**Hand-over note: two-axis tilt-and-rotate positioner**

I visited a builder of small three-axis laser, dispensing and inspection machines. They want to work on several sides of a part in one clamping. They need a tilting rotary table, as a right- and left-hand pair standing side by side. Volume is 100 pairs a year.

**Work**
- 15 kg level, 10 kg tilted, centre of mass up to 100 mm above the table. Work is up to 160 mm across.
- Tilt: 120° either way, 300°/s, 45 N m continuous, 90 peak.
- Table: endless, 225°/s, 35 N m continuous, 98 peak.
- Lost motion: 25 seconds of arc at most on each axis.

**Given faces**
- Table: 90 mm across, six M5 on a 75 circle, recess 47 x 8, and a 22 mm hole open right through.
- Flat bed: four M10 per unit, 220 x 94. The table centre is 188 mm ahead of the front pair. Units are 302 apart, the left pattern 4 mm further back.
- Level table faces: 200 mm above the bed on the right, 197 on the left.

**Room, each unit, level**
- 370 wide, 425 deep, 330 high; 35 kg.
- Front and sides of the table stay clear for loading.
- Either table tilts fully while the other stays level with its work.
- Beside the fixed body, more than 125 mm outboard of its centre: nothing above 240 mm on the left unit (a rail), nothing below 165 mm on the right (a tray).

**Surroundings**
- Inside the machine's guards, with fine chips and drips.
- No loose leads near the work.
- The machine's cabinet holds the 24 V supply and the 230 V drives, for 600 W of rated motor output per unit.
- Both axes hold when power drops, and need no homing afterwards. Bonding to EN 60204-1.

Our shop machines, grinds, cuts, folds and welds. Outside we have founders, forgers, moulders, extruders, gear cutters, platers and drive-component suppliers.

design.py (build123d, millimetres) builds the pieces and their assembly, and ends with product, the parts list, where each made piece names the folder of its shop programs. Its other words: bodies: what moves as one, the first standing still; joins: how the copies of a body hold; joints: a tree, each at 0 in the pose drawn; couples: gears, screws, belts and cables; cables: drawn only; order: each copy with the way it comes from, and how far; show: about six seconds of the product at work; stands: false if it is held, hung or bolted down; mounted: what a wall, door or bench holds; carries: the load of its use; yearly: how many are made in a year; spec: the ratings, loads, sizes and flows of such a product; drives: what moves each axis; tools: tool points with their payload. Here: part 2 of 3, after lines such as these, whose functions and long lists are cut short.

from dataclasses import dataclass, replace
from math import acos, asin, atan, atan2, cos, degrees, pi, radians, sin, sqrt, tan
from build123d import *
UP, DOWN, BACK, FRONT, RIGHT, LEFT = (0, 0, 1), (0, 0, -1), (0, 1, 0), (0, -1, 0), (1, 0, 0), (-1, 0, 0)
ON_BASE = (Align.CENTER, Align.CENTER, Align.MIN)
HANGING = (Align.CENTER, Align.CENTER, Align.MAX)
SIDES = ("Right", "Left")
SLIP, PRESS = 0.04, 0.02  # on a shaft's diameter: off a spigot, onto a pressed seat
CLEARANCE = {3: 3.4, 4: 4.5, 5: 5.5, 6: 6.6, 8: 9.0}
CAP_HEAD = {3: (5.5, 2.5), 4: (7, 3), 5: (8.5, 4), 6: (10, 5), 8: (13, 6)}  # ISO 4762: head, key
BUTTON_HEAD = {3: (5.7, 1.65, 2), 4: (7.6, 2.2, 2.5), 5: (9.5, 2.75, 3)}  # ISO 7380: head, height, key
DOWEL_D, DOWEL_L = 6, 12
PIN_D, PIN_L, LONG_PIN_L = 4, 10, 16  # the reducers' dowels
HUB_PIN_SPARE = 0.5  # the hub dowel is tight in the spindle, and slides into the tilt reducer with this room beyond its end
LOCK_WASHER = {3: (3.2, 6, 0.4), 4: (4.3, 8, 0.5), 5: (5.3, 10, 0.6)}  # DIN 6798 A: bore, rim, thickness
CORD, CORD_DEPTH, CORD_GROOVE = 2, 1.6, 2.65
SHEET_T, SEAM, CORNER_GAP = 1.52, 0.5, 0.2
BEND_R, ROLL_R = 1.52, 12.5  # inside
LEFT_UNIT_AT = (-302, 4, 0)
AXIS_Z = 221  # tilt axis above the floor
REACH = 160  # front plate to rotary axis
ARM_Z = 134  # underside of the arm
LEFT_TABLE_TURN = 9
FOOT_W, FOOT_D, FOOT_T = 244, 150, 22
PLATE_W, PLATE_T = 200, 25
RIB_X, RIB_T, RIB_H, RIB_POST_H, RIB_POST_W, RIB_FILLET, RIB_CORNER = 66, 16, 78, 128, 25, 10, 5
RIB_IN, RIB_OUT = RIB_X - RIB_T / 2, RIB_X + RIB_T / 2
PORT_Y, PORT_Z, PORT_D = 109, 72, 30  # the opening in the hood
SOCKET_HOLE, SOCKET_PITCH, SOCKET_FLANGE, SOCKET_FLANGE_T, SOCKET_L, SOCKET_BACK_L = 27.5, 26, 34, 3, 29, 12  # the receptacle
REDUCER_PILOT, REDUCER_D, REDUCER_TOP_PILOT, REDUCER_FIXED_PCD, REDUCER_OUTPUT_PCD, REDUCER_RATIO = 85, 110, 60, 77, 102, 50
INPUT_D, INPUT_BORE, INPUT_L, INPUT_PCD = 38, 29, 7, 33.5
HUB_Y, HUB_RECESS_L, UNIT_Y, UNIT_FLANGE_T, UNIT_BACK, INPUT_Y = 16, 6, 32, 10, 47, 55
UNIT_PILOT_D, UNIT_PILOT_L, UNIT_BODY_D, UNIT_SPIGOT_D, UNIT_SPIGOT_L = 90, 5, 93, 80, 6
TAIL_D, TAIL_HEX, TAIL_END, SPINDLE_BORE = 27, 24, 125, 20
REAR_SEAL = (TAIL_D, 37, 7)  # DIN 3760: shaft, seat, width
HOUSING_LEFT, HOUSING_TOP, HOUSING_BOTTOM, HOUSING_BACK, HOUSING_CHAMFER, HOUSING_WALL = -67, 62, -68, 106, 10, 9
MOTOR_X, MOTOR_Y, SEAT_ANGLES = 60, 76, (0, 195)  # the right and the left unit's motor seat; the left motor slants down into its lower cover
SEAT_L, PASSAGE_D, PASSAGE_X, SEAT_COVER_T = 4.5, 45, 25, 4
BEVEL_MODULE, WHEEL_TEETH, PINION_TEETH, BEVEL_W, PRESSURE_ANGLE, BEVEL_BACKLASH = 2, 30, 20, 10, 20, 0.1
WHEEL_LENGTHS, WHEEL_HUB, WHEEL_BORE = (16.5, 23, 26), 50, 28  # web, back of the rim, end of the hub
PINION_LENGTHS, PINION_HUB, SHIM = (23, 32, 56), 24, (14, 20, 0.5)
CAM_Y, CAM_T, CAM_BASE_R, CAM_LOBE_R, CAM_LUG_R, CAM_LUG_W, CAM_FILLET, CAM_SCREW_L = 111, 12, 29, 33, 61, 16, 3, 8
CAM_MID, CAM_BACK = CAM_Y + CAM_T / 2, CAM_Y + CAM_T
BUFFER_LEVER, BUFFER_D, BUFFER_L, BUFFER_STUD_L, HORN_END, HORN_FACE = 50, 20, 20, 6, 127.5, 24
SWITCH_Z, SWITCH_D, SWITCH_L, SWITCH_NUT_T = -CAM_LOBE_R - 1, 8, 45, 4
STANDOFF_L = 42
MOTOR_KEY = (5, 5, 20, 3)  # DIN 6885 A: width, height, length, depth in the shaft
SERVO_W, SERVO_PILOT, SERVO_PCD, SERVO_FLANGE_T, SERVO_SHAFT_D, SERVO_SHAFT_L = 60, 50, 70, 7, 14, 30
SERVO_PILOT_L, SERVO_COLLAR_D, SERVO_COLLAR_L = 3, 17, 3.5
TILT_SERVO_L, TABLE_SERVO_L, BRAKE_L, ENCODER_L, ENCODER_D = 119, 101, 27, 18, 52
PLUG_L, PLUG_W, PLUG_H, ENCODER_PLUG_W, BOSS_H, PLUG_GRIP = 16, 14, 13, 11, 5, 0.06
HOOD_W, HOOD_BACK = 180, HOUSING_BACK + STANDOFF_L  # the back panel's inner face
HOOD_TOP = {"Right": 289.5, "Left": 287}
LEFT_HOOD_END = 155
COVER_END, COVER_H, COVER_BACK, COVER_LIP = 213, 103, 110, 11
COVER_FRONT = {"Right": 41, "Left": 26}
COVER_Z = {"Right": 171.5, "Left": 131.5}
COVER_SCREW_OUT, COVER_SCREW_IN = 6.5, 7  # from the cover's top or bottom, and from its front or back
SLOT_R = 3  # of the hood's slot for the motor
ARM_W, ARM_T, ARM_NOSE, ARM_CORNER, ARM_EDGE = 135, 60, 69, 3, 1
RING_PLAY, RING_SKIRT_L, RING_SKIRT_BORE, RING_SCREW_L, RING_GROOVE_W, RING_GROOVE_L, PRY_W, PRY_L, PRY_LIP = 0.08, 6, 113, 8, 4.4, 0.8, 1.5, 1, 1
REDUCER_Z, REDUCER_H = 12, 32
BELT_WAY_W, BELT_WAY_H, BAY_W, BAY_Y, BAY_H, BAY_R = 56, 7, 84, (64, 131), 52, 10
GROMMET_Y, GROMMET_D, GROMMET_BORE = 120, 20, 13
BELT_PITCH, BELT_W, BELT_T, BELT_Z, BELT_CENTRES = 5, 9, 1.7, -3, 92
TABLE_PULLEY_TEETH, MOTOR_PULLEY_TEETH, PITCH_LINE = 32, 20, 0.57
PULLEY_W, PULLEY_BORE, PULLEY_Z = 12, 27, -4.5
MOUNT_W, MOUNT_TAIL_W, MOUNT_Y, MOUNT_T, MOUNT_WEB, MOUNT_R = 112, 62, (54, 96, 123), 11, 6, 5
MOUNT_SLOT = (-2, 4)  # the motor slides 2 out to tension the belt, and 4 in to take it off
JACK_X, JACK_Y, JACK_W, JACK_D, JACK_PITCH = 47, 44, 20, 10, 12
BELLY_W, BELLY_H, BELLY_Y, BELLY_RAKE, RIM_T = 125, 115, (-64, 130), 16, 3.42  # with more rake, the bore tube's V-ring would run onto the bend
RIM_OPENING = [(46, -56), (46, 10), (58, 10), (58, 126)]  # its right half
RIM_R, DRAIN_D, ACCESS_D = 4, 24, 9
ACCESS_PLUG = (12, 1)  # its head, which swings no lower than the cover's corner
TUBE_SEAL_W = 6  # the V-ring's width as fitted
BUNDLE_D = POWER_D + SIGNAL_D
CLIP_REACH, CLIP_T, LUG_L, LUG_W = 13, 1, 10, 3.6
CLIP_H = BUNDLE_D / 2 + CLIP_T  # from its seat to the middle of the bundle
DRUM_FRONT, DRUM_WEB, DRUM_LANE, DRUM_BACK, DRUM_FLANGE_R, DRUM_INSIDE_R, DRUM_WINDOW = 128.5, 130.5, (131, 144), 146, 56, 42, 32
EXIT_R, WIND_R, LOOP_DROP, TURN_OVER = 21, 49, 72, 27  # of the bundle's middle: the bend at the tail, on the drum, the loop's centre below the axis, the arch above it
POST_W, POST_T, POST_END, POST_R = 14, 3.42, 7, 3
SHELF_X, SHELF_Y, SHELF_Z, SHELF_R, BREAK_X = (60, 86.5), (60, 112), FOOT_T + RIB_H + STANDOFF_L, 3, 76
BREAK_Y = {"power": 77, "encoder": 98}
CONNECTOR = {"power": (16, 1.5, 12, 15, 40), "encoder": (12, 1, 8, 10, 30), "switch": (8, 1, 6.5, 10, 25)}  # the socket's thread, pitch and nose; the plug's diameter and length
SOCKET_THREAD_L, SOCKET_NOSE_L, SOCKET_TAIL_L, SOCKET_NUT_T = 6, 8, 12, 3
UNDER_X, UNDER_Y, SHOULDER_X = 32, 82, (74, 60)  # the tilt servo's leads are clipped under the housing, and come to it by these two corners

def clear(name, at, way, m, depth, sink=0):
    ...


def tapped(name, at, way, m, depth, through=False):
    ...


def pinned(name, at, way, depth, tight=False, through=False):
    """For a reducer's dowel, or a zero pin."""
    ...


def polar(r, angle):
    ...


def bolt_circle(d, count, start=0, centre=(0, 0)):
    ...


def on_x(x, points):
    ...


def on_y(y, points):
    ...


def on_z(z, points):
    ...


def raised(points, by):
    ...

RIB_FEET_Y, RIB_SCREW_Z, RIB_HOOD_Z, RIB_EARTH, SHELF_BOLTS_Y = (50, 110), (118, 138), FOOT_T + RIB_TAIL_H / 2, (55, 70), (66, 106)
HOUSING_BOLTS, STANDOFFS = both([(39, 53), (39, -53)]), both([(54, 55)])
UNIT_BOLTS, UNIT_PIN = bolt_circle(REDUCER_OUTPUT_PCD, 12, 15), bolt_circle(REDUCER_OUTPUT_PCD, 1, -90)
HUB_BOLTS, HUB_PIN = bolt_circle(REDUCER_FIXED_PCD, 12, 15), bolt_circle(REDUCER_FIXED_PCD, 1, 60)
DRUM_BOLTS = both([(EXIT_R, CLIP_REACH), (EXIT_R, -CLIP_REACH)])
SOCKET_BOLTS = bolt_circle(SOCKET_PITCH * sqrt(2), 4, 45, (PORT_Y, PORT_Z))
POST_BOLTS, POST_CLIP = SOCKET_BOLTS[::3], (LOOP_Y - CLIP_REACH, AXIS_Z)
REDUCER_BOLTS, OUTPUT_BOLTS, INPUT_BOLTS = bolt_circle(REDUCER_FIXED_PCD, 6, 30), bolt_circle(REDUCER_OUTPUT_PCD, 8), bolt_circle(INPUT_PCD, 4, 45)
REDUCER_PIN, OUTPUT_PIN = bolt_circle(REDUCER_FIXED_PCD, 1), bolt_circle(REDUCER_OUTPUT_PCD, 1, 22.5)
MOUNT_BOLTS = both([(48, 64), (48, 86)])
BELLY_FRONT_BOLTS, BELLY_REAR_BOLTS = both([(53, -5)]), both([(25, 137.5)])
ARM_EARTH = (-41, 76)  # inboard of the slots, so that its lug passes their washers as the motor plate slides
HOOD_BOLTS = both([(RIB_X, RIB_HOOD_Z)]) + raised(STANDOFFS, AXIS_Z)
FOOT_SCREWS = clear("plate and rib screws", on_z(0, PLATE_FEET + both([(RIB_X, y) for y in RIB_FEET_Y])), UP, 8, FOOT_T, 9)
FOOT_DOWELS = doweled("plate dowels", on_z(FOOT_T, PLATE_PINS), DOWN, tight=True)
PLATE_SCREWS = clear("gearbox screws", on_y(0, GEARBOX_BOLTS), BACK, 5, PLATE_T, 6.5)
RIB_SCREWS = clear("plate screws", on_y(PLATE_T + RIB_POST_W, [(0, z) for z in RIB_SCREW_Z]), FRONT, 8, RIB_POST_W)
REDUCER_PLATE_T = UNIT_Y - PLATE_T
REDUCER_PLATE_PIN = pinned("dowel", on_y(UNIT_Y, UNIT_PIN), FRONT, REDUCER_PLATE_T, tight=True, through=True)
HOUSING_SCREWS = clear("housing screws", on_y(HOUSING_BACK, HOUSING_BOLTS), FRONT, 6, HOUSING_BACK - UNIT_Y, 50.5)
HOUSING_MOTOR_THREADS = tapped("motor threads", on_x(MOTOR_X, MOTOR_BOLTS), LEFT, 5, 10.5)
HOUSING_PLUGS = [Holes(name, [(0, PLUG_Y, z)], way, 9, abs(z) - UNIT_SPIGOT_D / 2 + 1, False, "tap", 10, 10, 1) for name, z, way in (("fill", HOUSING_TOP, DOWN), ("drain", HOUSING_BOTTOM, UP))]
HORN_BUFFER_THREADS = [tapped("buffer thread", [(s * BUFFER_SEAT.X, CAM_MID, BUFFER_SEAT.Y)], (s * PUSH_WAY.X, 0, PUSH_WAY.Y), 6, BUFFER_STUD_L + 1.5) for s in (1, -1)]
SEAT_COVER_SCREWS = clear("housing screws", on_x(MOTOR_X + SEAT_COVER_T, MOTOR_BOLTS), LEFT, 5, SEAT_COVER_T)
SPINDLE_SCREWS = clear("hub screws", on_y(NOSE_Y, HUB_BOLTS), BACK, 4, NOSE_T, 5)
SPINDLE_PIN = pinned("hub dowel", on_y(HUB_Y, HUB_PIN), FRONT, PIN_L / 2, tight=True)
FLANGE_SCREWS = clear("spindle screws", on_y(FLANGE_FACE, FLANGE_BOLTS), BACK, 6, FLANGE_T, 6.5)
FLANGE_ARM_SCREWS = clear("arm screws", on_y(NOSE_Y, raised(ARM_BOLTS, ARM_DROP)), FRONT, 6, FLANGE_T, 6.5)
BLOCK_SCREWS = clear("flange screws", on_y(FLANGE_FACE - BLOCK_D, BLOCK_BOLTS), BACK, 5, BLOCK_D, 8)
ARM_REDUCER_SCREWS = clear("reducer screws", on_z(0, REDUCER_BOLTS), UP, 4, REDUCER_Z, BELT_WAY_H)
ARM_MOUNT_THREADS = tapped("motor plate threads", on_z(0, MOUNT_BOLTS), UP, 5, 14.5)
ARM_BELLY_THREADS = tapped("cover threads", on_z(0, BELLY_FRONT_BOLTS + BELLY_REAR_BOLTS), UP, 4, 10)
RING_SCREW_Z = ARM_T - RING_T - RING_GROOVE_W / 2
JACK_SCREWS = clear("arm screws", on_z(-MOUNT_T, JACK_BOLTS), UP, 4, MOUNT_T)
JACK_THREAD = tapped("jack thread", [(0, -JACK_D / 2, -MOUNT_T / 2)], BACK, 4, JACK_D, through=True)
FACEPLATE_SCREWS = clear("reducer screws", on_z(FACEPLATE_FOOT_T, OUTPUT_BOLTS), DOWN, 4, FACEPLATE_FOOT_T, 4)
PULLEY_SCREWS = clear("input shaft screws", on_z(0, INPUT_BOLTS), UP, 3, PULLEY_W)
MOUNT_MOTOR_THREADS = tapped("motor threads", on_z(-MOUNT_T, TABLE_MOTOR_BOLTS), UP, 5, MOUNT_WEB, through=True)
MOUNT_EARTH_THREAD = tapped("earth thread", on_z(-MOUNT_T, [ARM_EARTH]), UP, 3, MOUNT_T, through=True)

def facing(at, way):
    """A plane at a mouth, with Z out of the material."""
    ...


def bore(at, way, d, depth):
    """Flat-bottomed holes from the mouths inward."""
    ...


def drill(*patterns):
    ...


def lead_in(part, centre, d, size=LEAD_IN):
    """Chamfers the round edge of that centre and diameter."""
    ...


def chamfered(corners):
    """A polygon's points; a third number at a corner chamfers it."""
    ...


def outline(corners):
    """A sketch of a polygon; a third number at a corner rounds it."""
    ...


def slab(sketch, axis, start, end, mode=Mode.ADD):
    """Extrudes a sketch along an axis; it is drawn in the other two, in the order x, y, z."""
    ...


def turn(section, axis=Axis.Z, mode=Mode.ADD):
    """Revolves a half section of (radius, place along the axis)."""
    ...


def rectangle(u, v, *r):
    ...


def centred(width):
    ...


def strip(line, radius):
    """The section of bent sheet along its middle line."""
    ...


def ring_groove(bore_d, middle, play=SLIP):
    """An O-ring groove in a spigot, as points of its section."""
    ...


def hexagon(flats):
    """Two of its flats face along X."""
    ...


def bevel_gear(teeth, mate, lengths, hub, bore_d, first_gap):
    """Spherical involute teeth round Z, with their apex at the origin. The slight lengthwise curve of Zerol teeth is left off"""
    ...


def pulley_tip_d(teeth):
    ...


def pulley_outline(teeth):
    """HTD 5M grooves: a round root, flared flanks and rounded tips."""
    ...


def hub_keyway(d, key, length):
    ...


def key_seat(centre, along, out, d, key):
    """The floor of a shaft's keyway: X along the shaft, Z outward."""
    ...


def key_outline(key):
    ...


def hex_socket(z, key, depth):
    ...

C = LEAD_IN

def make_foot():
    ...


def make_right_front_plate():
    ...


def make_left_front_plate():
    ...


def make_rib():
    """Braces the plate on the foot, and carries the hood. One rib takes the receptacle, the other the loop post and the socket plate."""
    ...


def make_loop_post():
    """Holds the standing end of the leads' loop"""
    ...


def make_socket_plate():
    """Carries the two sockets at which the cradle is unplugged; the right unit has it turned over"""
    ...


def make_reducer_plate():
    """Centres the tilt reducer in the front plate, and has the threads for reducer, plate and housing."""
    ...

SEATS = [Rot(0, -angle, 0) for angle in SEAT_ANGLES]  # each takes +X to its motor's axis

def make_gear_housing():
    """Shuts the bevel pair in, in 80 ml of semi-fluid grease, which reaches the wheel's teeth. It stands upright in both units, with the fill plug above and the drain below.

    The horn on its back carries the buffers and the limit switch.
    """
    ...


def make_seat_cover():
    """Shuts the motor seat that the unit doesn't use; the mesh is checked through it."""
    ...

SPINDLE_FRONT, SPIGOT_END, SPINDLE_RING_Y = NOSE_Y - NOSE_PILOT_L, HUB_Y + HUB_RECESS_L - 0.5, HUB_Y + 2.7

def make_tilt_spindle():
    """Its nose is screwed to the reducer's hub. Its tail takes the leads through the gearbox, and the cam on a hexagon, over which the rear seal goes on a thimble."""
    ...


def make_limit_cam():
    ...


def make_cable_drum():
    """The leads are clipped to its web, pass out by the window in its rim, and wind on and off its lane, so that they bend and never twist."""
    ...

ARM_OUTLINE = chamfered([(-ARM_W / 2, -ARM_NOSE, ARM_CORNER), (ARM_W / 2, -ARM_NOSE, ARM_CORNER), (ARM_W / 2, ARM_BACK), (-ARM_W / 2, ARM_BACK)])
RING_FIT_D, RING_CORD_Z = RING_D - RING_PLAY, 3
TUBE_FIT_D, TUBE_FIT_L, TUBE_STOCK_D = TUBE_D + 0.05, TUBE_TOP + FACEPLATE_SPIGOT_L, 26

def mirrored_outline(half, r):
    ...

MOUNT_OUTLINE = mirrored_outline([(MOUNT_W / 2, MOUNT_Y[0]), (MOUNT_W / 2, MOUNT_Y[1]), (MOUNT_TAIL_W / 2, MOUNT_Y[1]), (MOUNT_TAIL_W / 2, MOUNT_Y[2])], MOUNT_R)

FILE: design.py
MOUNT_CHANNEL_W = MOUNT_TAIL_W + 2 * MOUNT_R + 2


def make_motor_plate():
    """Slides on its slots to tension the belt, which runs in its channel."""
    with BuildPart() as part:
        slab(outline(MOUNT_OUTLINE), "z", -MOUNT_T, 0)
        slab(outline(rectangle(centred(MOUNT_CHANNEL_W), MOUNT_Y[::2])), "z", MOUNT_WEB - MOUNT_T, 0, Mode.SUBTRACT)
        bore([(0, BELT_CENTRES, -MOUNT_T)], UP, SERVO_PILOT, MOUNT_T)
        lead_in(part, (0, BELT_CENTRES, -MOUNT_T), SERVO_PILOT)
        with BuildSketch():
            with Locations(raised(MOUNT_BOLTS, sum(MOUNT_SLOT) / 2)):
                SlotCenterToCenter(MOUNT_SLOT[1] - MOUNT_SLOT[0], CLEARANCE[5], rotation=90)
        extrude(amount=-MOUNT_T, mode=Mode.SUBTRACT)
        drill(MOUNT_MOTOR_THREADS, MOUNT_EARTH_THREAD)
    return part.part


JACK_OUTLINE = rectangle(centred(JACK_W), centred(JACK_D))


def make_jack_block():
    """Its screw pushes the motor plate's front edge, and sets the belt's tension"""
    with BuildPart() as part:
        slab(outline(JACK_OUTLINE), "z", -MOUNT_T, 0)
        drill(JACK_SCREWS, JACK_THREAD)
    return part.part


# ================================================================ sheet covers
HALF_T = SHEET_T / 2
HOOD_FRONT, HOOD_BOTTOM, HOOD_MID = PLATE_T + SEAM, FOOT_T + SEAM, HOOD_W / 2 - HALF_T
CLINCH_HOLE = 4.2


def cover_bolts(side):
    z = COVER_Z[side]
    return [(y, v) for y in (COVER_FRONT[side] + COVER_SCREW_IN, COVER_BACK - COVER_SCREW_IN) for v in (z - COVER_SCREW_OUT, z + COVER_H + COVER_SCREW_OUT)]


def motor_slot(side):
    """Open to the front, so that the hood slides on over the motor."""
    return rectangle((0, COVER_BACK - SHEET_T), (COVER_Z[side] + SHEET_T, COVER_Z[side] + COVER_H - SHEET_T), SLOT_R)


def pierce_hood(side, hand):
    inside = hand * (HOOD_W / 2 - SHEET_T)
    slab(outline(motor_slot(side)), "x", *sorted((inside, hand * HOOD_W / 2)), Mode.SUBTRACT)
    bore([(inside, PORT_Y, PORT_Z)], (hand, 0, 0), PORT_D, SHEET_T)
    bore(on_x(inside, cover_bolts(side)), (hand, 0, 0), CLINCH_HOLE, SHEET_T)


RIGHT_HOOD_LINE = [(-HOOD_MID, HOOD_FRONT), (-HOOD_MID, HOOD_BACK + HALF_T), (HOOD_MID, HOOD_BACK + HALF_T), (HOOD_MID, HOOD_FRONT)]
HOOD_BEND = BEND_R + SHEET_T


def make_right_hood():
    """Sides and top are folded from the back; the two top seams are welded and dressed, but drawn open"""
    top, knee_y, knee_x = HOOD_TOP["Right"], HOOD_BACK - BEND_R, HOOD_W / 2 - HOOD_BEND
    with BuildPart() as part:
        slab(strip(RIGHT_HOOD_LINE, BEND_R), "z", HOOD_BOTTOM, top - HOOD_BEND)
        slab(strip([(HOOD_BACK + HALF_T, top - 10), (HOOD_BACK + HALF_T, top - HALF_T), (HOOD_FRONT, top - HALF_T)], BEND_R), "x", -knee_x, knee_x)
        slab(outline(rectangle(centred(HOOD_W), (HOOD_FRONT, knee_y))), "z", top - SHEET_T, top)
        for x in (-HOOD_W / 2, HOOD_W / 2 - SHEET_T):
            slab(outline(rectangle((HOOD_FRONT, knee_y), (HOOD_BOTTOM, top - SHEET_T - CORNER_GAP))), "x", x, x + SHEET_T)
        pierce_hood("Right", 1)
        bore(on_y(HOOD_BACK, HOOD_BOLTS), BACK, CLEARANCE[6], SHEET_T)
    return part.part


LEFT_HOOD_LINE = [(-HOOD_MID, HOOD_BOTTOM), (-HOOD_MID, HOOD_TOP["Left"] - HALF_T), (HOOD_MID, HOOD_TOP["Left"] - HALF_T), (HOOD_MID, HOOD_BOTTOM)]


def make_left_hood():
    with BuildPart() as part:
        slab(strip(LEFT_HOOD_LINE, ROLL_R), "y", HOOD_FRONT, LEFT_HOOD_END)
        pierce_hood("Left", -1)
    return part.part


HOOD_BACK_CORNERS = rectangle(centred(HOOD_W - 2 * SHEET_T - 0.2), (HOOD_BOTTOM, HOOD_TOP["Left"] - SHEET_T - 0.1))
HOOD_BACK_OUTLINE = HOOD_BACK_CORNERS[:2] + [(*c, ROLL_R) for c in HOOD_BACK_CORNERS[2:]]


def make_hood_back():
    with BuildPart() as part:
        slab(outline(HOOD_BACK_OUTLINE), "y", HOOD_BACK, HOOD_BACK + SHEET_T)
        bore(on_y(HOOD_BACK, HOOD_BOLTS), BACK, CLEARANCE[6], SHEET_T)
    return part.part


# The motor covers: origin on the hood's side, under the cover's bottom
COVER_L = COVER_END - HOOD_W / 2


def cover_line(side):
    back = COVER_BACK - HALF_T
    return [(COVER_FRONT[side], HALF_T), (back, HALF_T), (back, COVER_H - HALF_T), (COVER_FRONT[side], COVER_H - HALF_T)]


def motor_cover(side):
    """Top, back and bottom, with a lip above and below the mouth."""
    with BuildPart() as part:
        slab(strip(cover_line(side), BEND_R), "x", HOOD_BEND, COVER_L)
        fillet(part.edges().filter_by(Axis.Z).group_by(Axis.X)[-1].group_by(Axis.Y)[0], HOOD_BEND)
        slab(outline(rectangle((0, HOOD_BEND), (HOOD_BEND, COVER_H - HOOD_BEND))), "y", COVER_BACK - SHEET_T, COVER_BACK)
        for z, edge in ((HALF_T, -COVER_LIP), (COVER_H - HALF_T, COVER_H + COVER_LIP)):
            slab(strip([(HALF_T, edge), (HALF_T, z), (COVER_LIP, z)], BEND_R), "y", COVER_FRONT[side], COVER_BACK - HOOD_BEND)
        bore(on_x(0, raised(cover_bolts(side), -COVER_Z[side])), RIGHT, CLEARANCE[3], SHEET_T)
    return part.part


def make_right_motor_cover():
    return motor_cover("Right")


def make_left_motor_cover():
    return motor_cover("Left")


def cover_front_line(side):
    """The right one starts with a lip, which shuts the hood's slot."""
    y, end = COVER_FRONT[side] + HALF_T, COVER_L - HALF_T
    return [*{"Right": [(HALF_T, HOOD_FRONT), (HALF_T, y)], "Left": [(0, y)]}[side], (end, y), (end, COVER_BACK - SHEET_T)]


def cover_front(side):
    """Front and end, welded into the motor cover."""
    with BuildPart() as part:
        slab(strip(cover_front_line(side), BEND_R), "z", SHEET_T, COVER_H - SHEET_T)
        fillet(part.edges().filter_by(Axis.X).group_by(Axis.Y)[-1], BEND_R)
    return part.part


def make_right_cover_front():
    return cover_front("Right")


def make_left_cover_front():
    return cover_front("Left")


BELLY_RUN = (BELLY_H - RIM_T) * tan(radians(BELLY_RAKE))
BELLY_OUTLINE = [(BELLY_Y[0], -RIM_T), (BELLY_Y[0] + BELLY_RUN, -BELLY_H, ROLL_R + SHEET_T), (BELLY_Y[1], -BELLY_H, ROLL_R + SHEET_T), (BELLY_Y[1], -RIM_T)]
BELLY_LINE = [(BELLY_Y[0] + HALF_T * (cos(radians(BELLY_RAKE)) + 2 * sin(radians(BELLY_RAKE)) * tan(radians(BELLY_RAKE))), -RIM_T - HALF_T * sin(radians(BELLY_RAKE))),
              (BELLY_Y[0] + BELLY_RUN + HALF_T * tan(radians(45 - BELLY_RAKE / 2)), HALF_T - BELLY_H), (BELLY_Y[1] - HALF_T, HALF_T - BELLY_H), (BELLY_Y[1] - HALF_T, -RIM_T)]
RIM_OPENING_OUTLINE = mirrored_outline(RIM_OPENING, RIM_R)


def make_lower_cover():
    """Raked front, bottom and back in one strip."""
    with BuildPart() as part:
        slab(strip(BELLY_LINE, ROLL_R), "x", *centred(BELLY_W - 2 * SHEET_T))
        bore([(0, 0, -BELLY_H)], UP, DRAIN_D, SHEET_T)
        bore(on_z(-BELLY_H, BELLY_FRONT_BOLTS), UP, ACCESS_D, SHEET_T)
    return part.part


def make_lower_cover_side():
    with BuildPart() as part:
        slab(outline(BELLY_OUTLINE), "x", 0, SHEET_T)
    return part.part


def make_lower_cover_rim():
    with BuildPart() as part:
        slab(outline(ARM_OUTLINE), "z", -RIM_T, 0)
        slab(outline(RIM_OPENING_OUTLINE), "z", -RIM_T, 0, Mode.SUBTRACT)
        bore(on_z(0, BELLY_FRONT_BOLTS + BELLY_REAR_BOLTS), DOWN, CLEARANCE[4], RIM_T)
    return part.part


# ================================================================ bought parts
def turned(section):
    with BuildPart() as part:
        turn(section)
    return part.part


def make_cap_screw(m, length):
    head, key = CAP_HEAD[m]
    with BuildPart() as part:
        turn([(0, -length), (m / 2, -length, min(0.12 * m, 0.6)), (m / 2, 0), (head / 2, 0), (head / 2, m, 0.08 * m), (0, m)])
        hex_socket(m, key, 0.55 * m)
    return part.part


def make_button_screw(m, length):
    head, high, key = BUTTON_HEAD[m]
    with BuildPart() as part:
        turn([(0, -length), (m / 2, -length, 0.12 * m), (m / 2, 0), (head / 2, 0), (head / 2, 0.15 * high), (0.38 * head, 0.65 * high), (0.22 * head, high), (0, high)])
        hex_socket(high, key, 0.6 * high)
    return part.part


def make_set_screw(m, length):
    with BuildPart() as part:
        turn([(0, -length), (m / 2, -length, 0.12 * m), (m / 2, 0), (0, 0)])
        hex_socket(0, m / 2, 0.4 * length)
    return part.part


def make_ring(inside, outside, high):
    return turned(rectangle((inside / 2, outside / 2), (0, high)))


def make_dowel(d=DOWEL_D, length=DOWEL_L):
    return turned([(0, 0), (d / 2, 0, d / 10), (d / 2, length, d / 10), (0, length)])


def make_clinch_nut():
    return turned([(1.5, -0.9), (CLINCH_HOLE / 2, -0.9), (CLINCH_HOLE / 2, 0), (3.15, 0), (3.15, 1.5), (1.5, 1.5)])


def make_o_ring(inside):
    with BuildPart() as part:
        Torus((inside + CORD) / 2, CORD / 2)
    return part.part


def make_lip_seal(shaft, seat, wide):
    """Open toward +Z."""
    r, rim = shaft / 2, seat / 2
    return turned([(r + 1, 0), (rim, 0, C), (rim, wide, C), (rim - 1.4, wide), (rim - 1.4, 1.4), (r + 2.2, 1.4), (r + 2.2, wide - 1), (r + 0.8, wide - 1), (r - 0.2, wide - 2), (r + 1, 2)])


def servo_outline():
    with BuildSketch() as sketch:
        Rectangle(SERVO_W, SERVO_W)
        with PolarLocations(SERVO_PCD / 2 + 3, 4, 45):
            Circle(8.5, mode=Mode.SUBTRACT)
    return sketch.sketch


def plug_seats(length):
    """Of the power and the encoder plug: Z out of the motor's side, X the way that the lead leaves."""
    return [Plane((r / 2, 0, z), x_dir=UP, z_dir=RIGHT).location for r, z in ((SERVO_W, ENCODER_L + BRAKE_L + 12 - length), (ENCODER_D - 4, ENCODER_L / 2 - length))]


def power_socket(grip=0):
    """Oblong, and keyed by a cut corner."""
    first, *corners = rectangle(centred(PLUG_L - 5 - grip), centred(PLUG_W - 5 - grip))
    return outline(chamfered([(*first, 3), *corners]))


def keyed_round(d):
    """Round, and keyed by a flat."""
    with BuildSketch() as sketch:
        Circle(d / 2)
        split(bisect_by=Plane.YZ.offset(1 - d / 2))
    return sketch.sketch


def encoder_socket(grip=0):
    return keyed_round(ENCODER_PLUG_W - 3.5 - grip)


ROTOR_D = 28
MOTOR_KEY_SEAT = key_seat((0, 0, SERVO_SHAFT_L - 2 - MOTOR_KEY[2] / 2), UP, RIGHT, SERVO_SHAFT_D, MOTOR_KEY)


def make_servo_stator(length):
    end = BRAKE_L + ENCODER_L - length
    with BuildPart() as part:
        slab(outline(rectangle(centred(SERVO_W), centred(SERVO_W), 4)), "z", -SERVO_FLANGE_T, 0)
        slab(servo_outline(), "z", end, -SERVO_FLANGE_T)
        turn([(0, 0), ((SERVO_PILOT - PRESS) / 2, 0), ((SERVO_PILOT - PRESS) / 2, SERVO_PILOT_L, C), (0, SERVO_PILOT_L)])
        extrude(plug_seats(length)[0] * power_socket(), BOSS_H)
        bore([(0, 0, SERVO_PILOT_L)], DOWN, SERVO_SHAFT_D + 0.1, length)
        bore([(0, 0, SERVO_PILOT_L)], DOWN, SERVO_COLLAR_D + 0.1, 20)
        bore([(0, 0, -12)], DOWN, ROTOR_D + 1, -end - 18)
        bore(on_z(0, bolt_circle(SERVO_PCD, 4, 45)), DOWN, CLEARANCE[5], SERVO_FLANGE_T)
    return part.part


def make_servo_brake(length):
    with BuildPart() as part:
        slab(servo_outline(), "z", ENCODER_L - length, BRAKE_L + ENCODER_L - length)
        bore([(0, 0, 0)], DOWN, SERVO_SHAFT_D + 0.1, length)
    return part.part


def make_servo_encoder(length):
    with BuildPart() as part:
        turn([(0, -length), (ENCODER_D / 2, -length, 2), (ENCODER_D / 2, ENCODER_L - length), (0, ENCODER_L - length)])
        slab(outline(rectangle((ENCODER_D / 2 - 2, ENCODER_D), centred(ENCODER_D))), "z", -length, 0, Mode.SUBTRACT)
        extrude(plug_seats(length)[1] * encoder_socket(), BOSS_H)
        bore([(0, 0, 0)], DOWN, SERVO_SHAFT_D + 0.1, length - 8)
    return part.part


def make_servo_rotor(length):
    r, core_end = SERVO_SHAFT_D / 2, BRAKE_L + ENCODER_L - length + 6.05
    with BuildPart() as part:
        turn([(0, 9 - length), (r, 9 - length), (r, core_end), (ROTOR_D / 2, core_end), (ROTOR_D / 2, -12.05), (SERVO_COLLAR_D / 2, -12.05), (SERVO_COLLAR_D / 2, SERVO_COLLAR_L),
              (r, SERVO_COLLAR_L), (r, SERVO_SHAFT_L, C), (0, SERVO_SHAFT_L)])
        extrude(MOTOR_KEY_SEAT * key_outline(MOTOR_KEY), MOTOR_KEY[1], mode=Mode.SUBTRACT)
    return part.part


def make_motor_key():
    with BuildPart() as part:
        extrude(key_outline(MOTOR_KEY), MOTOR_KEY[1])
    return part.part


def make_plug(wide, socket):
    with BuildPart() as part:
        Box(PLUG_L, wide, PLUG_H, align=ON_BASE)
        chamfer(part.faces().sort_by(Axis.Z)[-1].edges(), 1.5)
        slab(socket(PLUG_GRIP), "z", 0, BOSS_H, Mode.SUBTRACT)
    return part.part


def make_round_socket(name):
    """Goes through its panel from behind; Z0 is the panel's back."""
    d, _, nose, *_ = CONNECTOR[name]
    with BuildPart() as part:
        turn([(0, -SOCKET_TAIL_L), (d / 2 - 1, -SOCKET_TAIL_L, 1), (d / 2 - 1, -3), (d / 2 + 2, -3), (d / 2 + 2, 0), (d / 2, 0), (d / 2, SOCKET_THREAD_L, C), (0, SOCKET_THREAD_L)])
        slab(keyed_round(nose), "z", SOCKET_THREAD_L, SOCKET_THREAD_L + SOCKET_NOSE_L)
    return part.part


def make_socket_nut(name):
    return make_ring(CONNECTOR[name][0], CONNECTOR[name][0] + 4, SOCKET_NUT_T)


def make_round_plug(name):
    """Straight, and slim enough to pass the spindle beside the other leads."""
    *_, nose, d, length = CONNECTOR[name]
    with BuildPart() as part:
        turn([(0, 0), (d / 2, 0, C), (d / 2, 0.7 * length), (d / 3, length), (0, length)])
        slab(keyed_round(nose - PLUG_GRIP), "z", 0, SOCKET_NOSE_L, Mode.SUBTRACT)
    return part.part


HUB_THREADS = tapped("spindle screws", on_y(HUB_Y, HUB_BOLTS), BACK, 4, 9)
UNIT_SCREWS = clear("plate screws", on_y(UNIT_Y + UNIT_FLANGE_T, UNIT_BOLTS), FRONT, 4, UNIT_FLANGE_T)
TILT_INPUT_THREADS = tapped("bevel wheel screws", on_y(INPUT_Y, INPUT_BOLTS), FRONT, 3, 8)
UNIT_RING_Y, RACE_Y = UNIT_BACK + UNIT_SPIGOT_L / 2, 35


def make_tilt_circular_spline():
    """The hub, with the output bearing's inner ring."""
    r, shaft, floor = REDUCER_PILOT / 2, INPUT_D / 2 + 0.05, HUB_Y + HUB_RECESS_L
    with BuildPart() as part:
        turn([(REDUCER_TOP_PILOT / 2, HUB_Y, C), (r, HUB_Y, C), (r, RACE_Y - 3), (r + 3, RACE_Y), (r, RACE_Y + 3), (r, 41), (32, 41), (32, 26), (shaft, 26), (shaft, floor), (REDUCER_TOP_PILOT / 2, floor)], Axis.Y)
        drill(HUB_THREADS, pinned("dowel", on_y(HUB_Y, HUB_PIN), BACK, PIN_L / 2 + HUB_PIN_SPARE))
    return part.part


def make_tilt_flexspline():
    """With the mounting flange, the output bearing's outer ring and the input bearing's cover."""
    r, shaft, pilot, spigot = REDUCER_PILOT / 2 + 0.05, INPUT_D / 2 + 0.05, (UNIT_PILOT_D - PRESS) / 2, (UNIT_SPIGOT_D - PRESS) / 2
    front, seat, end = UNIT_Y - UNIT_PILOT_L, UNIT_Y + UNIT_FLANGE_T, UNIT_BACK + UNIT_SPIGOT_L
    with BuildPart() as part:
        turn([(r, front), (pilot, front, C), (pilot, UNIT_Y), (REDUCER_D / 2, UNIT_Y, C), (REDUCER_D / 2, seat), (UNIT_BODY_D / 2, seat), (UNIT_BODY_D / 2, UNIT_BACK, C), (spigot, UNIT_BACK),
              *ring_groove(UNIT_SPIGOT_D, UNIT_RING_Y, PRESS), (spigot, end, C), (35, end), (35, 49), (shaft, 49), (shaft, 41.1), (31.2, 41.1), (31.2, 27), (31.9, 27), (31.9, 41.1), (r, 41.1),
              (r, RACE_Y + 3), (r + 3, RACE_Y), (r, RACE_Y - 3)], Axis.Y)
        drill(UNIT_SCREWS, pinned("dowel", on_y(UNIT_Y, UNIT_PIN), BACK, PIN_L / 2))
    return part.part


def make_tilt_wave_generator():
    """With its hollow input shaft."""
    r = (INPUT_D - PRESS) / 2
    with BuildPart() as part:
        turn([(INPUT_BORE / 2, 22.5), (r, 22.5), (r, 26.05), (r + 3, 26.05), (r + 3, 27.5), (31.1, 27.5), (31.1, 34.5), (r + 3, 34.5), (r + 3, 41.05), (r, 41.05), (r, INPUT_Y, C), (INPUT_BORE / 2, INPUT_Y)], Axis.Y)
        drill(TILT_INPUT_THREADS)
    return part.part


WHEEL_SCREWS = clear("input shaft screws", on_z(WHEEL_LENGTHS[0], INPUT_BOLTS), UP, 3, WHEEL_LENGTHS[2] - WHEEL_LENGTHS[0])
PINION_SET_SCREW = tapped("set screw", [(0, PINION_HUB / 2, PINION_LENGTHS[2] - 10)], FRONT, 4, PINION_HUB / 2, through=True)


def make_bevel_wheel():
    with BuildPart() as part:
        bevel_gear(WHEEL_TEETH, PINION_TEETH, WHEEL_LENGTHS, WHEEL_HUB, WHEEL_BORE, 0)
        bore([(0, 0, WHEEL_LENGTHS[2])], DOWN, INPUT_D, WHEEL_LENGTHS[2] - MOTOR_Y + INPUT_Y)
        lead_in(part, (0, 0, WHEEL_LENGTHS[2]), INPUT_D)
        drill(WHEEL_SCREWS)
    return part.part


def make_motor_pinion():
    """Its thrust holds it against the shim on the motor's collar, which is chosen to set the backlash."""
    with BuildPart() as part:
        bevel_gear(PINION_TEETH, WHEEL_TEETH, PINION_LENGTHS, PINION_HUB, SERVO_SHAFT_D, 180 / PINION_TEETH)
        hub_keyway(SERVO_SHAFT_D, MOTOR_KEY, PINION_LENGTHS[2])
        drill(PINION_SET_SCREW)
    return part.part


def make_stop_buffer():
    return turned([(0, -BUFFER_STUD_L), (3, -BUFFER_STUD_L, C), (3, 0), (BUFFER_D / 2, 0), (BUFFER_D / 2, BUFFER_L, 1), (0, BUFFER_L)])


REDUCER_THREADS = tapped("arm screws", on_z(0, REDUCER_BOLTS), UP, 4, 9)
OUTPUT_THREADS = tapped("faceplate screws", on_z(REDUCER_H, OUTPUT_BOLTS), DOWN, 4, 9)
INPUT_THREADS = tapped("pulley screws", on_z(-INPUT_L, INPUT_BOLTS), UP, 3, 8)


def make_circular_spline():
    """With the input bearing's cover and the output bearing's inner ring."""
    r, shaft = (REDUCER_PILOT - PRESS) / 2, INPUT_D / 2 + 0.05
    with BuildPart() as part:
        turn([(shaft, 0), (r, 0, C), (r, 18), (r + 3, 21), (r, 24), (r, 27), (34, 27), (34, 16), (32, 16), (32, 7), (shaft, 7)])
        drill(REDUCER_THREADS, pinned("dowel", on_z(0, REDUCER_PIN), UP, PIN_L / 2, tight=True))
    return part.part


def make_flexspline():
    """With the output flange and the output bearing's outer ring."""
    r, shaft, top = REDUCER_PILOT / 2 + 0.05, INPUT_D / 2 + 0.05, REDUCER_H
    with BuildPart() as part:
        turn([(r, 14), (REDUCER_D / 2, 14, C), (REDUCER_D / 2, top, C), (REDUCER_TOP_PILOT / 2, top, C), (REDUCER_TOP_PILOT / 2, top - 2.5), (shaft, top - 2.5), (shaft, 27.1), (31.2, 27.1),
              (31.2, 8), (31.9, 8), (31.9, 27.1), (r, 27.1), (r, 24), (r + 3, 21), (r, 18)])
        drill(OUTPUT_THREADS, pinned("dowel", on_z(top, OUTPUT_PIN), DOWN, PIN_L / 2, tight=True), pinned("zero pin", on_z(14, OUTPUT_PIN), UP, PIN_L / 2))
    return part.part


def make_wave_generator():
    """With its hollow input shaft."""
    r = (INPUT_D - PRESS) / 2
    with BuildPart() as part:
        turn([(INPUT_BORE / 2, -INPUT_L), (r, -INPUT_L, C), (r, 7.05), (r + 3, 7.05), (r + 3, 8.5), (31.1, 8.5), (31.1, 15.5), (r + 3, 15.5), (r + 3, 27.05), (r, 27.05), (r, 29), (INPUT_BORE / 2, 29)])
        drill(INPUT_THREADS)
    return part.part


def make_table_pulley():
    with BuildPart() as part:
        slab(pulley_outline(TABLE_PULLEY_TEETH), "z", 0, PULLEY_W)
        bore([(0, 0, 0)], UP, PULLEY_BORE, PULLEY_W)
        bore([(0, 0, PULLEY_W)], DOWN, INPUT_D, PULLEY_Z + PULLEY_W - REDUCER_Z + INPUT_L)
        lead_in(part, (0, 0, PULLEY_W), INPUT_D)
        drill(PULLEY_SCREWS)
    return part.part


MOTOR_PULLEY_L = 20
MOTOR_PULLEY_SET_SCREW = tapped("set screw", [(0, PINION_HUB / 2, MOTOR_PULLEY_L - 4)], FRONT, 4, PINION_HUB / 2, through=True)


def make_motor_pulley():
    with BuildPart() as part:
        slab(pulley_outline(MOTOR_PULLEY_TEETH), "z", 0, PULLEY_W)
        with Locations((0, 0, 0), (0, 0, PULLEY_W - 1)):
            Cylinder(pulley_tip_d(MOTOR_PULLEY_TEETH) / 2 + 2.5, 1, align=ON_BASE)
        Cylinder(PINION_HUB / 2, MOTOR_PULLEY_L, align=ON_BASE)
        bore([(0, 0, 0)], UP, SERVO_SHAFT_D, MOTOR_PULLEY_L)
        hub_keyway(SERVO_SHAFT_D, MOTOR_KEY, MOTOR_PULLEY_L)
        drill(MOTOR_PULLEY_SET_SCREW)
    return part.part


def make_belt():
    """Its back, which lies on the pulleys' tips; the teeth are left off"""
    big, small = (pulley_tip_d(n) / 2 for n in (TABLE_PULLEY_TEETH, MOTOR_PULLEY_TEETH))
    leave = 90 - degrees(acos((big - small) / BELT_CENTRES))
    with BuildPart() as part:
        for out, mode in ((BELT_T, Mode.ADD), (0, Mode.SUBTRACT)):
            a, b = polar(big + out, leave), raised([polar(small + out, leave)], BELT_CENTRES)[0]
            with BuildSketch():
                with BuildLine():
                    ThreePointArc(a, (0, -big - out), (-a[0], a[1]))
                    ThreePointArc(b, (0, BELT_CENTRES + small + out), (-b[0], b[1]))
                    Line(a, b)
                    Line((-a[0], a[1]), (-b[0], b[1]))
                make_face()
            extrude(amount=BELT_W, dir=UP, mode=mode)
    return part.part

def make_limit_switch():
    """A threaded barrel; it senses at Z0."""
    with BuildPart() as part:
        turn([(0, 0), (SWITCH_D / 2, 0, C), (SWITCH_D / 2, SWITCH_L), (0, SWITCH_L)])
        slab(keyed_round(CONNECTOR["switch"][2]), "z", SWITCH_L, SWITCH_L + SOCKET_NOSE_L)
    return part.part


def make_switch_nut():
    with BuildPart() as part:
        slab(hexagon(13), "z", 0, SWITCH_NUT_T)
        bore([(0, 0, 0)], UP, SWITCH_D, SWITCH_NUT_T)
    return part.part


def make_receptacle():
    """Goes through the rib from inside, with the stand's loom made up on it; Z0 is the rib's inner face."""
    r, floor = SOCKET_HOLE / 2 - 0.25, SOCKET_L - 11
    with BuildPart() as part:
        slab(outline(rectangle(centred(SOCKET_FLANGE), centred(SOCKET_FLANGE), 3)), "z", -SOCKET_FLANGE_T, 0)
        turn([(0, -SOCKET_BACK_L), (r - 1, -SOCKET_BACK_L, 1), (r - 1, 0), (r, 0), (r, SOCKET_L, C), (r - 2, SOCKET_L), (r - 2, floor), (0, floor)])
        with Locations((r - 2, 0, floor)):
            Box(2, 2.5, 9, align=ON_BASE)  # its key
        for pitch_r, count, d in ((8.5, 20, 0.8), (4.5, 8, 1.5)):
            with Locations(on_z(floor, bolt_circle(2 * pitch_r, count))):
                Cylinder(d / 2, 6, align=ON_BASE)
        bore(on_z(0, bolt_circle(SOCKET_PITCH * sqrt(2), 4, 45)), DOWN, CLEARANCE[3], SOCKET_FLANGE_T)
    return part.part


def make_standoff():
    with BuildPart() as part:
        slab(hexagon(8), "z", 0, STANDOFF_L)
        Cylinder(2.5, 8, align=HANGING)
        bore([(0, 0, STANDOFF_L)], DOWN, 5, 12)
    return part.part


def make_grommet():
    """A lip lies on each face of the arm's roof."""
    r, bore_r, under = GROMMET_D / 2, GROMMET_BORE / 2, BAY_H - ARM_T
    return turned([(bore_r, under - 1.5, 1), (r + 0.8, under - 1.5, 1), (r + 0.8, under), (r, under), (r, 0), (r + 1.5, 0), (r + 1.5, 1.5), (bore_r, 1.5, 1)])


def make_tube_seal():
    """A V-ring that turns with the bore tube; its lip runs on the lower cover's floor, at Z0."""
    r = TUBE_STOCK_D / 2
    return turned([(r, 1.5), (r + 1.5, 1.5), (r + 5, 0), (r + 5.6, 0.5), (r + 2.5, 2.4), (r + 4, 3), (r + 4, TUBE_SEAL_W), (r, TUBE_SEAL_W)])


def make_access_plug():
    """Shuts a hole through which the lower cover's front screws are driven."""
    r, (head, high) = ACCESS_D / 2, ACCESS_PLUG
    return turned([(0, -SHEET_T - 1), (r, -SHEET_T - 1, C), (r, 0), (head / 2, 0), (head / 2, high, C), (0, high)])


def make_cable_clip():
    """A P-clip: the loop lies along Y."""
    with BuildPart() as part:
        slab(outline(rectangle((-4, CLIP_REACH), centred(8))), "z", 0, CLIP_T)
        with Locations((CLIP_REACH, 0, CLIP_H)):
            Cylinder(CLIP_H, 8, rotation=(90, 0, 0))
            Cylinder(BUNDLE_D / 2, 8, rotation=(90, 0, 0), mode=Mode.SUBTRACT)
        bore([(0, 0, 0)], UP, CLEARANCE[3], CLIP_T)
    return part.part


def make_earth_lug():
    with BuildPart() as part:
        Cylinder(3.2, CLIP_T, align=ON_BASE)
        slab(outline(rectangle((0, LUG_L), centred(LUG_W))), "z", 0, CLIP_T)
        slab(outline(rectangle((LUG_L / 2, LUG_L), centred(LUG_W))), "z", 0, LUG_W)
        bore([(0, 0, 0)], UP, CLEARANCE[3], CLIP_T)
    return part.part


# ================================================================ places, right unit first
def frame(at, z, x=None):
    return Plane(at, x_dir=x, z_dir=z).location


def seats(holes, lift=0):
    """Where the heads bear: on the counterbore's floor, or lift above the mouth."""
    sink = holes.size_depth if holes.then == "counterbore" else -lift
    return [facing(Vector(p) + Vector(holes.way) * sink, holes.way).location for p in holes.at]


def each(frames, *places):
    return [f * p for f in frames for p in places or [Pos()]]


def handed(places):
    return [p for unit, side, hand in zip(UNITS, SIDES, HANDS) for p in each([unit], *places(side, hand))]


HANDS = (1, -1)
UNITS = [Pos(), Pos(LEFT_UNIT_AT)]
CRADLES = each(UNITS, Pos(0, 0, AXIS_Z))
ARMS = each(UNITS, Pos(0, -REACH, ARM_Z))
RIBS = each(UNITS, Pos(RIB_X, 0, 0), Pos(-RIB_X, 0, 0))
REDUCERS = each(ARMS, Pos(0, 0, REDUCER_Z))
OUTPUTS = [REDUCERS[0], REDUCERS[1] * Rot(0, 0, LEFT_TABLE_TURN)]
TABLES = each(OUTPUTS, Pos(0, 0, REDUCER_H))
TABLE_PULLEYS = each(ARMS, Pos(0, 0, PULLEY_Z))
TABLE_SERVOS = each(ARMS, Pos(0, BELT_CENTRES, -MOUNT_T))
MOTOR_PULLEYS = each(ARMS, Pos(0, BELT_CENTRES, PULLEY_Z))
MOTOR_SEATS, SPARE_SEATS = ([cradle * seat for cradle, seat in zip(CRADLES, order)] for order in (SEATS, SEATS[::-1]))
TILT_SERVOS = [seat * frame((MOTOR_X, MOTOR_Y, 0), LEFT, (0, 0, -hand)) for seat, hand in zip(MOTOR_SEATS, HANDS)]  # sockets down
WHEELS, PINIONS = (each(MOTOR_SEATS, frame((0, MOTOR_Y, 0), *ways)) for ways in ((FRONT, RIGHT), (RIGHT, FRONT)))
TILT_ROTORS = each(PINIONS, Pos(0, 0, MOTOR_X) * Rot(180, 0, 0))
SWITCHES = each(CRADLES, frame((0, CAM_MID, SWITCH_Z), DOWN, RIGHT))
DRUMS = [CRADLES[0], CRADLES[1] * Rot(0, 180, 0)]  # the window faces away from the motor
JACKS = each(ARMS, Pos(JACK_X, JACK_Y), Pos(-JACK_X, JACK_Y))
POSTS = handed(lambda s, h: [Pos(-h * (RIB_OUT + POST_T / 2) - POST_T / 2, 0, 0)])
SHELVES = [UNITS[0] * Pos(0, 0, SHELF_Z + SHEET_T) * Rot(0, 180, 0), UNITS[1] * Pos(0, 0, SHELF_Z)]
BREAKS = {name: handed(lambda s, h: [Pos(-h * BREAK_X, y, SHELF_Z)]) for name, y in BREAK_Y.items()}
COVERS = [UNITS[0] * Pos(HOOD_W / 2, 0, COVER_Z["Right"]), UNITS[1] * Pos(-HOOD_W / 2, 0, COVER_Z["Left"] + COVER_H) * Rot(0, 180, 0)]
FIXED_CLIPS = handed(lambda s, h: [frame((h * UNDER_X, UNDER_Y + CLIP_REACH, AXIS_Z + HOUSING_BOTTOM), DOWN, FRONT), frame((-h * RIB_OUT, *POST_CLIP), (h, 0, 0), BACK)])
DRUM_CLIPS = handed(lambda s, h: [frame((-h * EXIT_R, DRUM_WEB, AXIS_Z - CLIP_REACH), BACK, UP)])
LUGS = [p for unit, arm, h in zip(UNITS, ARMS, HANDS)
        for p in (unit * frame((-h * RIB_IN, *RIB_EARTH), (h, 0, 0), DOWN), unit * frame((-h * RIB_OUT, *RIB_EARTH), (-h, 0, 0), UP), arm * frame((*ARM_EARTH, -MOUNT_T), DOWN, (1, 3, 0)))]
# Under the covers' screws the paint is masked, and serrated washers bond each cover to the earthed stand or arm.
BONDS = {
    "Earth": (3, each(LUGS, Pos(0, 0, CLIP_T))),
    "Hood": (5, each(UNITS, *[frame(p, BACK) for p in on_y(HOOD_BACK + SHEET_T, HOOD_BOLTS)])),
    "Cover": (3, handed(lambda s, h: [frame(p, (h, 0, 0)) for p in on_x(h * (HOOD_W / 2 + SHEET_T), cover_bolts(s))])),
    "Lower cover": (4, each(ARMS, *seats(ARM_BELLY_THREADS, RIM_T))),
}


def along_y(y, way=BACK):
    return frame((0, y, 0), way)


def on_washers(name):
    m, places = BONDS[name]
    return each(places, Pos(0, 0, LOCK_WASHER[m][2]))


def drum_seats(side, hand):
    """The screw that holds the clip comes first."""
    return [frame((hand * x, DRUM_WEB + CLIP_T * (not k), AXIS_Z + z), BACK) for k, (x, z) in enumerate(DRUM_BOLTS[::-1])]


# name: standard, thread, length, places. All but the covers' and the earth screws are set with medium threadlocker.
SCREWS = {
    "Foot screw": ("ISO4762", 8, 30, each(UNITS, *seats(FOOT_SCREWS))),
    "Rib screw": ("ISO4762", 8, 40, each(RIBS, *seats(RIB_SCREWS))),
    "Gearbox screw": ("ISO4762", 5, 25, each(CRADLES, *seats(PLATE_SCREWS))),
    "Tilt reducer screw": ("ISO4762", 4, 16, each(CRADLES, *seats(UNIT_SCREWS))),
    "Spindle screw": ("ISO4762", 4, 20, each(CRADLES, *seats(SPINDLE_SCREWS))),
    "Wheel screw": ("ISO4762", 3, 10, each(WHEELS, *seats(WHEEL_SCREWS))),
    "Housing screw": ("ISO4762", 6, 30, each(CRADLES, *seats(HOUSING_SCREWS))),
    "Tilt servo screw": ("ISO4762", 5, 16, each(MOTOR_SEATS, *seats(HOUSING_MOTOR_THREADS, SERVO_FLANGE_T))),
    "Seat cover screw": ("ISO7380", 5, 12, each(SPARE_SEATS, *seats(SEAT_COVER_SCREWS))),
    "Cam screw": ("ISO4026", 5, CAM_SCREW_L, each(CRADLES, frame(((TAIL_HEX - SLIP) / 2 + CAM_SCREW_L, CAM_MID, 0), RIGHT))),
    "Drum screw": ("ISO4762", 3, 16, handed(drum_seats)),
    "Pinion set screw": ("ISO4026", 4, 5, each(PINIONS, *seats(PINION_SET_SCREW))),
    "Flange screw": ("ISO4762", 6, 20, each(CRADLES, *seats(FLANGE_SCREWS))),
    "Arm screw": ("ISO4762", 6, 20, each(CRADLES, *seats(FLANGE_ARM_SCREWS))),
    "Block screw": ("ISO4762", 5, 40, each(CRADLES, *seats(BLOCK_SCREWS))),
    "Reducer screw": ("ISO4762", 4, 12, each(ARMS, *seats(ARM_REDUCER_SCREWS))),
    "Faceplate screw": ("ISO4762", 4, 10, each(TABLES, *seats(FACEPLATE_SCREWS))),
    "Pulley screw": ("ISO4762", 3, 16, each(TABLE_PULLEYS, *seats(PULLEY_SCREWS))),
    "Pulley set screw": ("ISO4026", 4, 5, each(MOTOR_PULLEYS, *seats(MOTOR_PULLEY_SET_SCREW))),
    "Table servo screw": ("ISO4762", 5, 12, each(ARMS, *seats(MOUNT_MOTOR_THREADS, SERVO_FLANGE_T))),
    "Motor plate screw": ("ISO4762", 5, 25, each(ARMS, *seats(ARM_MOUNT_THREADS, MOUNT_T + 1))),
    "Jack block screw": ("ISO4762", 4, 20, each(JACKS, *seats(JACK_SCREWS))),
    "Jack screw": ("ISO4762", 4, 20, each(JACKS, *seats(JACK_THREAD, 20 + JACK_Y - JACK_D / 2 - MOUNT_Y[0]))),
    "Ring screw": ("ISO4026", 4, RING_SCREW_L, each(ARMS, frame((RING_GROOVE_L - RING_FIT_D / 2 - RING_SCREW_L, 0, RING_SCREW_Z), LEFT))),
    "Lower cover screw": ("ISO7380", 4, 12, on_washers("Lower cover")),
    "Receptacle screw": ("ISO4762", 3, 10, handed(lambda s, h: [frame(p, (-h, 0, 0)) for p in on_x(h * (RIB_IN - SOCKET_FLANGE_T), SOCKET_BOLTS)])),
    "Post screw": ("ISO4762", 3, 10, handed(lambda s, h: [frame(p, (-h, 0, 0)) for p in on_x(-h * (RIB_OUT + POST_T), POST_BOLTS)])),
    "Socket plate screw": ("ISO4762", 5, 10, handed(lambda s, h: [Pos(-h * RIB_X, y, SHELF_Z + SHEET_T) for y in SHELF_BOLTS_Y])),
    "Clip screw": ("ISO4762", 3, 8, each(FIXED_CLIPS, Pos(0, 0, CLIP_T))),
    "Earth screw": ("ISO4762", 3, 8, on_washers("Earth")),
    "Hood screw": ("ISO7380", 5, 10, on_washers("Hood")),
    "Cover screw": ("ISO7380", 3, 6, on_washers("Cover")),
}


def screws(name):
    standard, m, length, places = SCREWS[name]
    return copies({"ISO4762": make_cap_screw, "ISO7380": make_button_screw, "ISO4026": make_set_screw}[standard](m, length), places)


def copies(piece, places):
    return [place * piece for place in places]


def dowels(frames, holes):
    return copies(make_dowel(), each(frames, *seats(holes, -DOWEL_L / 2)))


def lock_washers(name):
    m, places = BONDS[name]
    return copies(make_ring(*LOCK_WASHER[m]), places)


def o_rings(inside, places):
    return copies(make_o_ring(inside), places)


if __name__ == "__main__":
    pin, servo_plug, encoder_plug = make_dowel(PIN_D, PIN_L), make_plug(PLUG_W, power_socket), make_plug(ENCODER_PLUG_W, encoder_socket)
    assembly = Compound(children=[
        *copies(make_foot(), UNITS),  # Foot
        CRADLES[0] * make_right_front_plate(),  # Right front plate-1
        CRADLES[1] * make_left_front_plate(),  # Left front plate-1
        *copies(make_rib(), RIBS),  # Rib
        *dowels(UNITS, FOOT_DOWELS),  # Foot dowel
        *screws("Foot screw"),  # Foot screw
        *screws("Rib screw"),  # Rib screw
        *copies(make_receptacle(), handed(lambda s, h: [frame((h * RIB_IN, PORT_Y, PORT_Z), (h, 0, 0), UP)])),  # Receptacle
        *screws("Receptacle screw"),  # Receptacle screw
        *copies(make_loop_post(), POSTS),  # Loop post
        *screws("Post screw"),  # Post screw
        *copies(make_cable_clip(), FIXED_CLIPS),  # Cable clip
        *screws("Clip screw"),  # Clip screw
        *copies(make_socket_plate(), SHELVES),  # Socket plate
        *screws("Socket plate screw"),  # Socket plate screw
        *copies(make_round_socket("power"), BREAKS["power"]),  # Power socket
        *copies(make_socket_nut("power"), each(BREAKS["power"], Pos(0, 0, SHEET_T))),  # Power socket nut
        *copies(make_round_plug("power"), each(BREAKS["power"], Pos(0, 0, SOCKET_THREAD_L))),  # Cradle power plug
        *copies(make_round_socket("encoder"), BREAKS["encoder"]),  # Encoder socket
        *copies(make_socket_nut("encoder"), each(BREAKS["encoder"], Pos(0, 0, SHEET_T))),  # Encoder socket nut
        *copies(make_round_plug("encoder"), each(BREAKS["encoder"], Pos(0, 0, SOCKET_THREAD_L))),  # Cradle encoder plug
        *copies(make_earth_lug(), LUGS),  # Earth lug
        *lock_washers("Earth"),  # Lock washer
        *screws("Earth screw"),  # Earth screw

        *copies(make_reducer_plate(), CRADLES),  # Reducer plate
        *copies(make_dowel(PIN_D, LONG_PIN_L), each(CRADLES, *seats(REDUCER_PLATE_PIN, -(REDUCER_PLATE_T + LONG_PIN_L) / 2))),  # Gearbox dowel
        *screws("Gearbox screw"),  # Gearbox screw
        *copies(make_tilt_flexspline(), CRADLES),  # Tilt flexspline
        *copies(make_tilt_circular_spline(), CRADLES),  # Tilt circular spline
        *copies(make_tilt_wave_generator(), MOTOR_SEATS),  # Tilt wave generator
        *screws("Tilt reducer screw"),  # Tilt reducer screw
        *o_rings(UNIT_SPIGOT_D - 2 * CORD, each(CRADLES, along_y(UNIT_RING_Y))),  # Housing O-ring
        *copies(make_bevel_wheel(), WHEELS),  # Bevel wheel
        *screws("Wheel screw"),  # Wheel screw
        *copies(make_tilt_spindle(), CRADLES),  # Tilt spindle
        *o_rings(REDUCER_TOP_PILOT - 2 * CORD, each(CRADLES, along_y(SPINDLE_RING_Y))),  # Spindle O-ring
        *copies(pin, each(CRADLES, *seats(SPINDLE_PIN, -PIN_L / 2))),  # Hub dowel
        *screws("Spindle screw"),  # Spindle screw
        *copies(make_gear_housing(), CRADLES),  # Gear housing
        *screws("Housing screw"),  # Housing screw
        *copies(make_set_screw(10, 8), each(CRADLES, *[p for holes in HOUSING_PLUGS for p in seats(holes)])),  # Grease plug
        *copies(make_lip_seal(*REAR_SEAL), each(CRADLES, along_y(HOUSING_BACK, FRONT))),  # Rear seal
        *o_rings(SERVO_PILOT - 2 * CORD, each(CRADLES, *each(SEATS, frame((MOTOR_X - (SEAT_L + SERVO_PILOT_L) / 2, MOTOR_Y, 0), RIGHT)))),  # Seat O-ring
        *copies(make_seat_cover(), SPARE_SEATS),  # Seat cover
        *screws("Seat cover screw"),  # Seat cover screw
        *copies(make_motor_pinion(), PINIONS),  # Motor pinion
        *copies(make_ring(*SHIM), each(PINIONS, Pos(0, 0, PINION_LENGTHS[2]))),  # Pinion shim
        *screws("Pinion set screw"),  # Pinion set screw
        *copies(make_servo_stator(TILT_SERVO_L), TILT_SERVOS),  # Tilt servo stator
        *copies(make_servo_brake(TILT_SERVO_L), TILT_SERVOS),  # Tilt servo brake
        *copies(make_servo_encoder(TILT_SERVO_L), TILT_SERVOS),  # Tilt servo encoder
        *copies(make_servo_rotor(TILT_SERVO_L), TILT_ROTORS),  # Tilt servo rotor
        *copies(make_motor_key(), each([p for pair in zip(TILT_ROTORS, TABLE_SERVOS) for p in pair], MOTOR_KEY_SEAT.location)),  # Motor key
        *copies(servo_plug, each(TILT_SERVOS, plug_seats(TILT_SERVO_L)[0])),  # Tilt servo plug
        *copies(encoder_plug, each(TILT_SERVOS, plug_seats(TILT_SERVO_L)[1])),  # Tilt encoder plug
        *screws("Tilt servo screw"),  # Tilt servo screw
        *copies(make_limit_cam(), CRADLES),  # Limit cam
        *screws("Cam screw"),  # Cam screw
        *copies(make_stop_buffer(), each(CRADLES, *[p for holes in HORN_BUFFER_THREADS for p in seats(holes)])),  # Stop buffer
        *copies(make_limit_switch(), SWITCHES),  # Limit switch
        *copies(make_switch_nut(), each(SWITCHES, Pos(0, 0, SWITCH_Z - HOUSING_BOTTOM))),  # Switch nut
        *copies(make_round_plug("switch"), each(SWITCHES, Pos(0, 0, SWITCH_L))),  # Switch plug
        *copies(make_cable_drum(), DRUMS),  # Cable drum
        *copies(make_cable_clip(), DRUM_CLIPS),  # Drum clip
        *screws("Drum screw"),  # Drum screw
        *copies(make_standoff(), handed(lambda s, h: [*[frame(p, BACK) for p in on_y(HOUSING_BACK, raised(STANDOFFS, AXIS_Z))], *[Pos(-h * RIB_X, y, FOOT_T + RIB_H) for y in SHELF_BOLTS_Y]])),  # Standoff

        UNITS[0] * make_right_hood(),  # Right hood-1
        UNITS[1] * make_left_hood(),  # Left hood-1
        UNITS[1] * make_hood_back(),  # Hood back-1
        *lock_washers("Hood"),  # Hood washer
        *screws("Hood screw"),  # Hood screw
        *copies(make_clinch_nut(), handed(lambda s, h: [frame(p, (-h, 0, 0)) for p in on_x(h * (HOOD_W / 2 - SHEET_T), cover_bolts(s))])),  # Clinch nut
        COVERS[0] * make_right_motor_cover(),  # Right motor cover-1
